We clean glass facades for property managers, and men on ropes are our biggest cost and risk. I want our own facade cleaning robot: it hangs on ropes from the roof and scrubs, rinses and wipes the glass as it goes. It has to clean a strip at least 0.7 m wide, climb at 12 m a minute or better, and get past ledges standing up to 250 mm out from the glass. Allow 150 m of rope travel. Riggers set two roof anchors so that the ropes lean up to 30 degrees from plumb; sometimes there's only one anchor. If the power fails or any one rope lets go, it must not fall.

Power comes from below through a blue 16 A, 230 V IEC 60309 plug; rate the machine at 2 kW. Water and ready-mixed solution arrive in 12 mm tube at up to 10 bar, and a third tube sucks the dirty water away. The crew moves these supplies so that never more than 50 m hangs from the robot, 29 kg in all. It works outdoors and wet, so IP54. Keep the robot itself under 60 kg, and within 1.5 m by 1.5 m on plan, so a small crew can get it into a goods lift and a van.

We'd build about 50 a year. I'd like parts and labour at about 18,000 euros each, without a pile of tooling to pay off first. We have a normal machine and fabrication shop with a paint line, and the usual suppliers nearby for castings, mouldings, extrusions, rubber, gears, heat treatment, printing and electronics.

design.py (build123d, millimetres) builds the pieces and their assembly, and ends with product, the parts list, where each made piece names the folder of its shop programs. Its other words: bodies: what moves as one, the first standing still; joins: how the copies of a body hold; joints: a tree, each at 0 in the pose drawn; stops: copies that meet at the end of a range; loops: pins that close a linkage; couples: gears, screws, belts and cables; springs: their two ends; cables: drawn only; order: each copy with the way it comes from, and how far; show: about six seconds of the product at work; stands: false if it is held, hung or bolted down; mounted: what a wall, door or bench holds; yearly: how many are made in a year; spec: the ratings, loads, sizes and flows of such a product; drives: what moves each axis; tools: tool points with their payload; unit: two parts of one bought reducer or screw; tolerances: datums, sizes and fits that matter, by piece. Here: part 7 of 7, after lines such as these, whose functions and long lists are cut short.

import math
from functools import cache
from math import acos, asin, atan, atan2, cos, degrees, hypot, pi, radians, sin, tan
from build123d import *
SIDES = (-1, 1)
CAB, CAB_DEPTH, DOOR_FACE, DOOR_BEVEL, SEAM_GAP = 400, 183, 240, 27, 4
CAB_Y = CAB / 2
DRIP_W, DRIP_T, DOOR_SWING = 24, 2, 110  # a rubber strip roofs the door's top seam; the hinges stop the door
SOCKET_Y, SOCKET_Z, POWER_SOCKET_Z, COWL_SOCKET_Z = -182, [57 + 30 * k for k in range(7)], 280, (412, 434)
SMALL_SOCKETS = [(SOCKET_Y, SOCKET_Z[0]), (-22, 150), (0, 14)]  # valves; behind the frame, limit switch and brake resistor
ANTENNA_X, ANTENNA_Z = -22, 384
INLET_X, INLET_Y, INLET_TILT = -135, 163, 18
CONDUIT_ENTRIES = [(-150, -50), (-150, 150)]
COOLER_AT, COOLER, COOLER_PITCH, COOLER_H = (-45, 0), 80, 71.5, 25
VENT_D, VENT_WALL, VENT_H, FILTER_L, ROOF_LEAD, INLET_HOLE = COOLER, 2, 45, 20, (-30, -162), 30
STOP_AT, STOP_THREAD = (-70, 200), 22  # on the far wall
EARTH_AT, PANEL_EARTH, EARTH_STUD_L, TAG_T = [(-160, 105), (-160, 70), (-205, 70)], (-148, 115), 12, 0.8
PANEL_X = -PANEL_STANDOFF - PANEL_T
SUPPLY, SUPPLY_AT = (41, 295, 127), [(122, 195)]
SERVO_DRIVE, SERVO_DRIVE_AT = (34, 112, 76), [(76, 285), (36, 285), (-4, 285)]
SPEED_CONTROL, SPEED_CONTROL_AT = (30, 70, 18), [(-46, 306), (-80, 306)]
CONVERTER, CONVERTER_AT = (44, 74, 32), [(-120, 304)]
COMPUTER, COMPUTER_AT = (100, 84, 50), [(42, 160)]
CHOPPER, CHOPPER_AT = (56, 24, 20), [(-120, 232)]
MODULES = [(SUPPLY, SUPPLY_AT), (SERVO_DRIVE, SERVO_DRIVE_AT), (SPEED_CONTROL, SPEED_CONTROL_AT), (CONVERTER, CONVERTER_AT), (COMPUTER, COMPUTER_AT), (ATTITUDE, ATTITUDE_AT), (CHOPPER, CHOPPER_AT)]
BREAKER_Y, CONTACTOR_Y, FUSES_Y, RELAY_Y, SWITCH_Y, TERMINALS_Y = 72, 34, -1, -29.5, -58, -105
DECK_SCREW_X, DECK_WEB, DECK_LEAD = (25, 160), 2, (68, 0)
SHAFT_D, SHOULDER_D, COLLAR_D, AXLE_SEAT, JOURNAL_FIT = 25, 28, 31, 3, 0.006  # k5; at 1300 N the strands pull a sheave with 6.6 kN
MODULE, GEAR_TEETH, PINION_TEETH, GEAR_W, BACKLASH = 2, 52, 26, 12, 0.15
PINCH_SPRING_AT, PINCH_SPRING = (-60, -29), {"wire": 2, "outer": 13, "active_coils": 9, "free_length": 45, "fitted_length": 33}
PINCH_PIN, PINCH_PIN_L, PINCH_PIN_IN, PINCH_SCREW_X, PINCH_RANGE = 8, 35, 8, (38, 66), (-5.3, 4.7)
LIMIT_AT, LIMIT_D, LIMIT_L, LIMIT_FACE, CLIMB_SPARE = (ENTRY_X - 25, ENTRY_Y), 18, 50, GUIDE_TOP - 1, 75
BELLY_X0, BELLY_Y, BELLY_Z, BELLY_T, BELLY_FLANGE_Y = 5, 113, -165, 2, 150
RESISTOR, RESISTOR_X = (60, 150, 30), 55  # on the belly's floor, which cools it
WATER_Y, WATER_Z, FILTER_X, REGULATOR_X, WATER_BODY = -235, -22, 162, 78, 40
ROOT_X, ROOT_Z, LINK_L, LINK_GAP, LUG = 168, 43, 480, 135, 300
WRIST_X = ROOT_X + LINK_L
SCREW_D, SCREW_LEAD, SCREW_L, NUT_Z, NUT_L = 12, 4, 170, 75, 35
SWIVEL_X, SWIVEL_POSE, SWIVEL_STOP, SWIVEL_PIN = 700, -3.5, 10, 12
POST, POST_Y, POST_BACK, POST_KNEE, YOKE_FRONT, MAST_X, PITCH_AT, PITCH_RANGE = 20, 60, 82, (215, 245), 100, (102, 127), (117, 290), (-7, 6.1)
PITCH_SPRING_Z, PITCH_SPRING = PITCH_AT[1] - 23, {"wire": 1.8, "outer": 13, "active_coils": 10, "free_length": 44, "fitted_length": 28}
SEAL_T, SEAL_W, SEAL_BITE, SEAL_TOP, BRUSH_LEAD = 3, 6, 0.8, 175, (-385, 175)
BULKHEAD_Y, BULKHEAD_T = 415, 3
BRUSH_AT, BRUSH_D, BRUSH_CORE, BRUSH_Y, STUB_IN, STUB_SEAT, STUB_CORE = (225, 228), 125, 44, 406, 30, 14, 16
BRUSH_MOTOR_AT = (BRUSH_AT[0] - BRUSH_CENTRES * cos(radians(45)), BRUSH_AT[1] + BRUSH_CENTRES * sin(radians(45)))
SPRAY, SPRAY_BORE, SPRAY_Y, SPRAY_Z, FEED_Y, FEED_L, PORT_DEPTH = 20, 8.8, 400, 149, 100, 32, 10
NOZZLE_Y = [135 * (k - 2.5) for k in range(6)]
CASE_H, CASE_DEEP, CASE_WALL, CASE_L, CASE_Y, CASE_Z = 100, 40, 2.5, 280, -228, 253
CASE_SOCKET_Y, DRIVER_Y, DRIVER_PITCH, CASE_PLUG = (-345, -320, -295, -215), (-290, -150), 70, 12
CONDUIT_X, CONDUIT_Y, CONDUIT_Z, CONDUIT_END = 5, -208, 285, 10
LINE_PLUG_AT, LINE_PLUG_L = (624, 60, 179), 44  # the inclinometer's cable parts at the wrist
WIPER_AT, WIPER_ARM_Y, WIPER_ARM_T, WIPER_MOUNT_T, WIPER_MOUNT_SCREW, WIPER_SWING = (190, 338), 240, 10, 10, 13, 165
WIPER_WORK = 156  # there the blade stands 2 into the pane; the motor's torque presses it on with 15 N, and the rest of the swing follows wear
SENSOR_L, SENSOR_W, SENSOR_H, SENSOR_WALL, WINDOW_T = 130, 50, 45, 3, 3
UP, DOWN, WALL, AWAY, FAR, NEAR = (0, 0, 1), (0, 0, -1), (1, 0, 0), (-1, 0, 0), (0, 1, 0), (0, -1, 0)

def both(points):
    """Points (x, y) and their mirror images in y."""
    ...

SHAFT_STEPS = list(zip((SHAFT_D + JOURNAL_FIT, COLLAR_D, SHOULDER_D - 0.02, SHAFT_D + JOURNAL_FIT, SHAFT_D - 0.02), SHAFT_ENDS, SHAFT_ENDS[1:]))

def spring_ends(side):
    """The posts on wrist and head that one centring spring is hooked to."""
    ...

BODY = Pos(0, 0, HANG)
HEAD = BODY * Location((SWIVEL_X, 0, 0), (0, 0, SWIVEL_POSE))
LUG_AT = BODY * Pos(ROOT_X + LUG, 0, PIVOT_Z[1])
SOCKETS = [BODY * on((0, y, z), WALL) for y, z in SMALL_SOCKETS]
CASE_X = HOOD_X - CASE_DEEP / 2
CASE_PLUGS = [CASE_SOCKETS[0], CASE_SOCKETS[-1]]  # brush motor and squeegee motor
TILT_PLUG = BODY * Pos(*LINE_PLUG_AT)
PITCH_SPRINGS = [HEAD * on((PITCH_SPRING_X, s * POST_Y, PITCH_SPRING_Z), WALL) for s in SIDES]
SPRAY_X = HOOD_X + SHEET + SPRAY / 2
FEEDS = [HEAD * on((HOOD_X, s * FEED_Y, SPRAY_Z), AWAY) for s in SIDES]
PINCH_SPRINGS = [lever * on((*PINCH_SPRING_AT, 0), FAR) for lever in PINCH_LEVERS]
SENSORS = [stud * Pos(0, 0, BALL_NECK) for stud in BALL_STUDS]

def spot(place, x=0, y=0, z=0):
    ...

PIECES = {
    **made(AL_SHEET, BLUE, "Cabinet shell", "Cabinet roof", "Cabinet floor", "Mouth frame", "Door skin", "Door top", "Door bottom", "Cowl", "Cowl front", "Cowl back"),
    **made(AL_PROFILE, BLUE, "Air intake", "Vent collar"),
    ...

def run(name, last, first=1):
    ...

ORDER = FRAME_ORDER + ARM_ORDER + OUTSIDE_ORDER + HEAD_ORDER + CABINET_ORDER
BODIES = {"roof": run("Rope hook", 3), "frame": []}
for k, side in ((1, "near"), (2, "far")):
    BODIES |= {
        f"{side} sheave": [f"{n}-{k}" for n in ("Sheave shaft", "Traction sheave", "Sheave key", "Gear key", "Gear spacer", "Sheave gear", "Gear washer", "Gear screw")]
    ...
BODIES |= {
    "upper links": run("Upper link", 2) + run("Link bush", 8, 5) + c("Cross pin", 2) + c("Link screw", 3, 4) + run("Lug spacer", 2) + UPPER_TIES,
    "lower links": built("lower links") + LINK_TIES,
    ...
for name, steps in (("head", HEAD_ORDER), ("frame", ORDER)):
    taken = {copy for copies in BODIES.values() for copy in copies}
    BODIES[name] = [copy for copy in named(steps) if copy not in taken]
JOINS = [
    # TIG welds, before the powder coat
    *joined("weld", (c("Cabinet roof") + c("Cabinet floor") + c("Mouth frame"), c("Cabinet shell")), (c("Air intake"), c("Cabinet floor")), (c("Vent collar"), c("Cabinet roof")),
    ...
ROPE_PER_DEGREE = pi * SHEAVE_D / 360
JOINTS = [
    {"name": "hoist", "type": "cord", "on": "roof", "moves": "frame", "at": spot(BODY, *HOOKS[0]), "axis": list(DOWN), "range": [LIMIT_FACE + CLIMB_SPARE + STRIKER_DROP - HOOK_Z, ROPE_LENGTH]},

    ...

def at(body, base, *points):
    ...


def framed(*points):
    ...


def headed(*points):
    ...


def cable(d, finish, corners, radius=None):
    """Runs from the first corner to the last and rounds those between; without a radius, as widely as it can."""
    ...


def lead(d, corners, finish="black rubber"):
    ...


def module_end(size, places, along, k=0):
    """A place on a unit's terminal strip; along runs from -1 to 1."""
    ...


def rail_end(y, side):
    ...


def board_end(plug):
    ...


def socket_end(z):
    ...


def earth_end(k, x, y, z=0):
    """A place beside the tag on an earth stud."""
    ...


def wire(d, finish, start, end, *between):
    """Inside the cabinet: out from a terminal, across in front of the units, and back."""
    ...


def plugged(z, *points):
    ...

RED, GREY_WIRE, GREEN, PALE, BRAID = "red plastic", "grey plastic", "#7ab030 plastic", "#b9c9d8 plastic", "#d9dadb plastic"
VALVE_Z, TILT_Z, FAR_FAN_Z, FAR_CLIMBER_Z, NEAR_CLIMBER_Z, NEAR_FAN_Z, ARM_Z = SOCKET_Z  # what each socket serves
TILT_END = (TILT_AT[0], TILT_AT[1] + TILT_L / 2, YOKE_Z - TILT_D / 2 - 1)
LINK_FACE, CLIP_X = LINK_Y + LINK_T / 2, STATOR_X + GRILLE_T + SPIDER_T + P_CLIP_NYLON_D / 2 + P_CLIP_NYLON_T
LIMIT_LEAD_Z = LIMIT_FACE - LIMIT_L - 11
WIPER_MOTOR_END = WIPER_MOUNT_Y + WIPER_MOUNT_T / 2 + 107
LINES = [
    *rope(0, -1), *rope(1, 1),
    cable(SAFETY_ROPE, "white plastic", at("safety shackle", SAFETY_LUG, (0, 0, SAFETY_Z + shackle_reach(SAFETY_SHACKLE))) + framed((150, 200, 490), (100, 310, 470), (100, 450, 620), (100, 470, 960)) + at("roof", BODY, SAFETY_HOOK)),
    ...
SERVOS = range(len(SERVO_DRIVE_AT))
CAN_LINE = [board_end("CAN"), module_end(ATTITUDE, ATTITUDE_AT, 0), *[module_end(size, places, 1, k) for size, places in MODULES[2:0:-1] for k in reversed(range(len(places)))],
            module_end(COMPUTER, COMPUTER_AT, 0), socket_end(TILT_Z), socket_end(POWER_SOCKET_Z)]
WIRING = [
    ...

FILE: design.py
    lead(4, at("frame", SOCKETS[1], (0, 0, 48), (0, 0, DECK_LEAD[0])) + framed((*DECK_LEAD, 180), (*DECK_LEAD, LIMIT_LEAD_Z - 30))),  # a moulded Y ends it
    *[lead(3, framed((*DECK_LEAD, LIMIT_LEAD_Z - 30), (*DECK_LEAD, LIMIT_LEAD_Z), (100, y, LIMIT_LEAD_Z), (x, y, LIMIT_LEAD_Z), (x, y, LIMIT_FACE - LIMIT_L))) for x, y in both([LIMIT_AT])],
    lead(5, at("frame", SOCKETS[2], (0, 0, 48), (0, 0, 75)) + framed((75, 0, -70), (RESISTOR_X - 22, 0, -90), (RESISTOR_X - 22, 0, BELLY_Z + BELLY_T + RESISTOR[2] + 6))),
    cable(4, "black rubber", framed((26, SOCKET_Y, COWL_SOCKET_Z[0]), (60, SOCKET_Y, COWL_SOCKET_Z[0]), (60, -205, 260), (40, -225, 120), (40, WATER_Y, 40), (40, WATER_Y, WATER_Z + 19))),
    cable(8, "black rubber", plugged(POWER_SOCKET_Z, (150, SOCKET_Y, POWER_SOCKET_Z), (165, -190, 140), (215, -180, 70), (250, -90, 30)) + at("lower links", BODY, *[(x, -LINK_FACE - 4, ROOT_Z + 3.5) for x in (330, 590)])
          + at("wrist", BODY, (625, -70, 170), (610, -20, 340), (700, 85, 330)) + headed((CONDUIT_X, 85, CONDUIT_Z), (CONDUIT_X, CONDUIT_END + 12, CONDUIT_Z), (CONDUIT_X, CONDUIT_Y + 28, CONDUIT_Z + 0.1), (CONDUIT_X - 1, CONDUIT_Y - 1, CONDUIT_Z), (CONDUIT_X + 28, CONDUIT_Y, CONDUIT_Z + 0.1), (102, CONDUIT_Y, CONDUIT_Z),
                                                                                        (126, CONDUIT_Y, CONDUIT_Z), (126, DRIVER_Y[1], CASE_Z + 18)), 60),
    cable(5, "black rubber", plugged(TILT_Z, (112, SOCKET_Y, TILT_Z), (112, 100, TILT_Z), (215, 100, 60), (235, 70, -20)) + at("lower links", BODY, *[(x, LINK_FACE + 2.5, ROOT_Z) for x in (320, 540)], (575, 55, -75))
          + at("wrist", TILT_PLUG, (0, 0, -230), (0, 0, -LINE_PLUG_L / 2)), 45),
    cable(5, "black rubber", at("wrist", TILT_PLUG, (0, 0, LINE_PLUG_L / 2), (0, 0, 95), (45, 70, 60), (55, 150, -60)) + at("yoke", HEAD, (TILT_END[0], TILT_END[1] + 60, TILT_END[2] - 10), TILT_END), 45),
    lead(4, headed((CASE_X, DRIVER_Y[0] - 48, CASE_Z - 25), (CASE_X, CASE_SOCKET_Y[0], CASE_Z - 25), (CASE_X, CASE_SOCKET_Y[0], CASE_Z - CASE_H / 2 + 9))),
    lead(4, at("head", CASE_PLUGS[0], (0, 0, 48), (0, 0, 72)) + headed((CASE_X, BRUSH_LEAD[0], 135), (CASE_X, *BRUSH_LEAD), (150, *BRUSH_LEAD), (150, BRUSH_LEAD[0], 255), (150, -270, 255),
                                                                        (BRUSH_MOTOR_AT[0], -270, BRUSH_MOTOR_AT[1]), (BRUSH_MOTOR_AT[0], BULKHEAD_T - BULKHEAD_Y + 116, BRUSH_MOTOR_AT[1]))),
    lead(5, headed((124, DRIVER_Y[0] + 48, CASE_Z - 10), (124, DRIVER_Y[1] - 48, CASE_Z - 10)), RED),
    lead(4, headed((CASE_X, DRIVER_Y[1] - 48, CASE_Z - 25), (CASE_X, CASE_SOCKET_Y[-1], CASE_Z - 25), (CASE_X, CASE_SOCKET_Y[-1], CASE_Z - CASE_H / 2 + 9))),
    lead(4, at("head", CASE_PLUGS[1], (0, 0, 48), (0, 0, 72)) + headed((128, -180, 135), (130, -150, 166), (130, 400, 166), (130, 400, 321), (WIPER_AT[0], 400, 321), (WIPER_AT[0], WIPER_MOTOR_END, 332))),
    # inside the cabinet
    lead(7, framed((INLET_X, INLET_Y, -28), (INLET_X, INLET_Y, 32), (INLET_X, *rail_end(BREAKER_Y, -1)[1:]), rail_end(BREAKER_Y, -1))),
    lead(3, framed((INLET_X - 8, INLET_Y, -28), (INLET_X - 8, INLET_Y, 16), earth_end(0, 0, 20, 14), earth_end(0, 0, 3)), GREEN),
    cable(3, GREEN, framed(earth_end(1, -3, 0), earth_end(1, -8, 0, 33), (-168, 165, 60)) + at("door", BODY, (-200, 175, 150), (-215, 150, 40), earth_end(2, 0, 3))),
    lead(3, framed(earth_end(1, 0, -3), earth_end(1, 0, -35, 28), (-135, *rail_end(TERMINALS_Y, -1)[1:]), rail_end(TERMINALS_Y, -1)), GREEN),
    wire(3, GREEN, rail_end(TERMINALS_Y, 1), module_end(SUPPLY, SUPPLY_AT, -0.6)),
    wire(6, "black rubber", rail_end(BREAKER_Y, 1), module_end(SUPPLY, SUPPLY_AT, -1)),
    wire(7, RED, module_end(SUPPLY, SUPPLY_AT, 0.4), rail_end(CONTACTOR_Y, 1)),
    wire(7, RED, rail_end(CONTACTOR_Y, -1), rail_end(TERMINALS_Y, -1)),
    wire(7, RED, rail_end(CONTACTOR_Y, 1), rail_end(FUSES_Y, 1)),
    wire(7, "black plastic", rail_end(TERMINALS_Y, 1), module_end(SUPPLY, SUPPLY_AT, 0.8)),  # 0 V
    wire(4, RED, rail_end(FUSES_Y, -1), module_end(CONVERTER, CONVERTER_AT, 1)),
    wire(4, "black plastic", module_end(CONVERTER, CONVERTER_AT, 0.4), rail_end(TERMINALS_Y, 1)),  # 0 V
    wire(4, "blue plastic", module_end(CONVERTER, CONVERTER_AT, -1), rail_end(FUSES_Y, 1)),
    wire(4, RED, rail_end(TERMINALS_Y, 1), module_end(CHOPPER, CHOPPER_AT, -1)),
    wire(4, RED, module_end(CHOPPER, CHOPPER_AT, 1), (-9, *SMALL_SOCKETS[2])),
    wire(3, GREEN, rail_end(TERMINALS_Y, 1), (PANEL_X - 2 * TAG_T, PANEL_EARTH[0], PANEL_EARTH[1] - 3)),
    lead(3, framed((INLET_X + 8, INLET_Y, -28), (INLET_X + 8, INLET_Y, 24), (INLET_X + 8, *rail_end(TERMINALS_Y, -1)[1:]), rail_end(TERMINALS_Y, -1)), GREEN),
    *[wire(5, RED, rail_end(TERMINALS_Y, 1), module_end(size, places, -1, k)) for size, places in MODULES[1:3] for k in range(len(places))],
    wire(6, RED, rail_end(TERMINALS_Y, 1), socket_end(POWER_SOCKET_Z)),
    *[wire(6, "black rubber", module_end(SERVO_DRIVE, SERVO_DRIVE_AT, 0, k), socket_end(z)) for k, z in enumerate((FAR_CLIMBER_Z, NEAR_CLIMBER_Z, ARM_Z))],
    *[wire(5, "black rubber", module_end(SPEED_CONTROL, SPEED_CONTROL_AT, 0, k), socket_end(z)) for k, z in enumerate((FAR_FAN_Z, NEAR_FAN_Z))],
    *[wire(3, "blue plastic", rail_end(FUSES_Y, -1), end) for end in (board_end("power"), module_end(COMPUTER, COMPUTER_AT, 1), rail_end(SWITCH_Y, 1), rail_end(RELAY_Y, 1),
                                                                      *[module_end(SERVO_DRIVE, SERVO_DRIVE_AT, 0.5, k) for k in SERVOS])],
    *[wire(4, "#e3c019 plastic", rail_end(RELAY_Y, 1), module_end(SERVO_DRIVE, SERVO_DRIVE_AT, -0.5, k)) for k in SERVOS],  # safe torque off, and the brake's 24 V
    *[wire(3, GREY_WIRE, (-9, *SMALL_SOCKETS[1]), module_end(SERVO_DRIVE, SERVO_DRIVE_AT, 0.75, k)) for k in SERVOS[:2]],
    *[wire(3, GREY_WIRE, a, b) for a, b in zip(CAN_LINE, CAN_LINE[1:])],
    wire(3, GREY_WIRE, board_end("valves"), socket_end(VALVE_Z)),
    wire(3, GREY_WIRE, board_end("relay"), rail_end(RELAY_Y, 1)),
    wire(3, GREY_WIRE, rail_end(RELAY_Y, -1), rail_end(CONTACTOR_Y, -1)),
    wire(4, "#2a6fe0 plastic", rail_end(SWITCH_Y, 1), module_end(COMPUTER, COMPUTER_AT, -1)),
    lead(3, framed((STOP_AT[0], CAB_Y - 45, STOP_AT[1]), (STOP_AT[0], 146, STOP_AT[1]), (-172, 150, STOP_AT[1]), (-172, *rail_end(RELAY_Y, 1)[1:]), rail_end(RELAY_Y, 1)), "#e3c019 plastic"),
    *[lead(4, framed((x, y, CAB + 4), (x, y, 365), (-168, y, 330), (-168, *rail_end(SWITCH_Y, 1)[1:]), rail_end(SWITCH_Y, 1)), "#2a6fe0 plastic") for x, y in CONDUIT_ENTRIES],
    *[lead(4, at("frame", sensor, (-SENSOR_L / 2 - 4, 0, SENSOR_H / 2), (-30, 0, SENSOR_H / 2)), "#2a6fe0 plastic") for sensor in SENSORS],
    *[lead(3, framed(*start, (-128, start[-1][1], 365), (-128, *end[1:]), end), GREY_WIRE) for start, end in (
        ([(COOLER_AT[0] - 30, -20, CAB - 9), (-100, -20, CAB - 9)], board_end("fan")),
        ([(ANTENNA_X, 7 - CAB_Y, ANTENNA_Z), (ANTENNA_X, -175, ANTENNA_Z)], module_end(COMPUTER, COMPUTER_AT, 0.5)),
        ([(-7, SOCKET_Y, COWL_SOCKET_Z[0]), (ROOF_LEAD[0], ROOF_LEAD[1], COWL_SOCKET_Z[0] + 2), (*ROOF_LEAD, 375)], board_end("flow")))],
]
CABLES = LINES + WIRING
product = {
    "name": "Rope-suspended facade cleaning robot",
    "yearly": 50,
    "pieces": PIECES,
    "bodies": BODIES,

    "joins": JOINS,
    "joints": JOINTS,
    "loops": [
        {"between": ["wrist", "lower links"], "at": spot(BODY, WRIST_X, 0, ROOT_Z), "axis": list(FAR)},
        {"between": ["push rod", "upper links"], "at": spot(LUG_AT), "axis": list(FAR)},
    ],
    "couples": [
        {"follows": "hoist", "drive": "near sheave", "ratio": ROPE_PER_DEGREE, "drum": "Traction sheave-1"},  # both ropes carry it, and the difference of their lengths moves it sideways
        *[{"follows": f"{side} pinion", "drive": f"{side} sheave", "ratio": -GEAR_TEETH / PINION_TEETH, "between": [f"Climber pinion-{k}", f"Sheave gear-{k}"]} for k, side in ((1, "near"), (2, "far"))],
        {"follows": "ball screw", "drive": "push rod", "ratio": -360 / SCREW_LEAD, "between": ["Ball screw-1", "Ball nut-1"], "unit": True},
        {"follows": "arm rotor", "drive": "ball screw", "between": ["Arm motor pulley-1", "Screw pulley-1"], "belt": "Arm belt-1"},
        {"follows": "brush rotor", "drive": "brush", "between": ["Brush motor pulley-1", "Brush pulley-1"], "belt": "Brush belt-1"},
    ],
    "drives": [
        *[{"joint": f"{side} sheave", "by": [f"Climber motor-{k}", f"Climber motor shaft-{k}"], "rated": 50, "peak": 80, "speed": 360, "brake": True} for k, side in ((1, "near"), (2, "far"))],
        *[{"joint": f"{side} propeller", "by": [f"Fan stator-{k}", f"Fan rotor-{k}"], "rated": 0.45, "peak": 0.7, "speed": 45000} for k, side in ((1, "near"), (2, "far"))],
        {"joint": "arm", "by": ["Arm motor-1", "Arm motor shaft-1"], "rated": 118, "peak": 190, "speed": 30, "brake": True},  # level; at 65 degrees it gives 38 N m, and the load asks 26, or 32 nose-down; the drive's current limit sets the peak
        {"joint": "brush", "by": ["Brush motor-1", "Brush motor shaft-1"], "rated": 1.9, "peak": 4, "speed": 2400},
        {"joint": "squeegee", "by": ["Squeegee motor-1", "Squeegee motor shaft-1"], "rated": 3, "peak": 5, "speed": 72},
    ],
    "tools": [{"on": "Brush-1", "at": spot(HEAD, BRUSH_AT[0] + BRUSH_D / 2, 0, BRUSH_AT[1]), "payload_kg": 1}],  # the water in brush and hood
    "stops": [{"joint": "swivel", "at": s * SWIVEL_STOP - SWIVEL_POSE, "between": ["Yoke plate-2", f"Wrist cheek-{k}"]} for k, s in enumerate(SIDES, 1)]
    + [{"joint": f"{side.lower()} pinch lever", "at": end, "between": pair} for k, side in ((1, "Near"), (2, "Far"))
       for end, pair in zip(PINCH_RANGE, ([f"Pinch pin-{k}", f"{side} pinch block-1"], [f"Pinch roller-{k}", f"Traction sheave-{k}"]))]
    + [{"joint": "pitch", "at": end, "between": [screw, "Yoke post-1"]} for end, screw in zip(PITCH_RANGE, ("Bracket top screw-1", "Bracket foot screw-1"))]
    + [{"joint": "door", "at": DOOR_SWING, "between": ["Door leaf-1", "Fixed leaf-1"]}],
    "springs": [{"copy": f"{side} spring-1", "from": ["wrist", spot(BODY, *spring_ends(s)[0])], "to": ["yoke", spot(BODY, *spring_ends(s)[1])]} for s, side in zip(SIDES, ("Near", "Far"))]
    + [{"copy": f"Pinch spring-{k}", "from": [f"{side} pinch lever", spot(place)], "to": ["frame", spot(place, z=PINCH_SPRING["fitted_length"])]} for k, side, place in zip((1, 2), ("near", "far"), PINCH_SPRINGS)]
    + [{"copy": f"Pitch spring-{k}", "from": ["yoke", spot(place)], "to": ["head", spot(place, z=PITCH_SPRING["fitted_length"])]} for k, place in enumerate(PITCH_SPRINGS, 1)],
    "cables": CABLES,
    "order": ORDER,
    "show": [
        {"move": {"near propeller": 1440, "far propeller": 1440, "arm": 60, "near sheave": -300, "far sheave": -300}, "seconds": 1.5},
        {"move": {"near propeller": 2880, "far propeller": 2880, "arm": 0, "squeegee": WIPER_WORK, "swivel": -SWIVEL_POSE, "brush": 720}, "seconds": 1.5},
        {"move": {"near propeller": 5040, "far propeller": 5040, "near sheave": 450, "far sheave": 450, "brush": 2880}, "seconds": 2.5, "steady": True},
        {"move": {"near propeller": 6480, "far propeller": 6480, "arm": 45, "squeegee": 0, "swivel": 0}, "seconds": 1.5},
    ],
    # Each dowelled pair is screwed together on its pivot pins, reamed as one and marked, before it is coated
    "tolerances": {"together": [["Root plate", "Lower deck"], ["Wrist coupler", "Wrist cheek"], ["Swivel bar", "Wrist cheek"]],
                   "Sheave shaft": {"features": [{"at": [-d / 2, 0, (z0 + z1) / 2], "size": "js5"} for d, z0, z1 in SHAFT_STEPS if d == SHAFT_D + JOURNAL_FIT]}},  # the journals, k5
    "stands": False,
    "mounted": run("Rope hook", 3),
    "spec": {"grams": 45000, "volts": 230, "watts": 2000, "ip": 54, "use": "outdoor, wet",
             "flows": [{"of": "water", "bar": 3, "in": spot(FEEDS[0], z=8), "out": spot(HEAD, SPRAY_X, NOZZLE_Y[0], SPRAY_Z + SPRAY / 2 + 6), "bore": 2}]},  # the spray rail only; hoses feed it
}
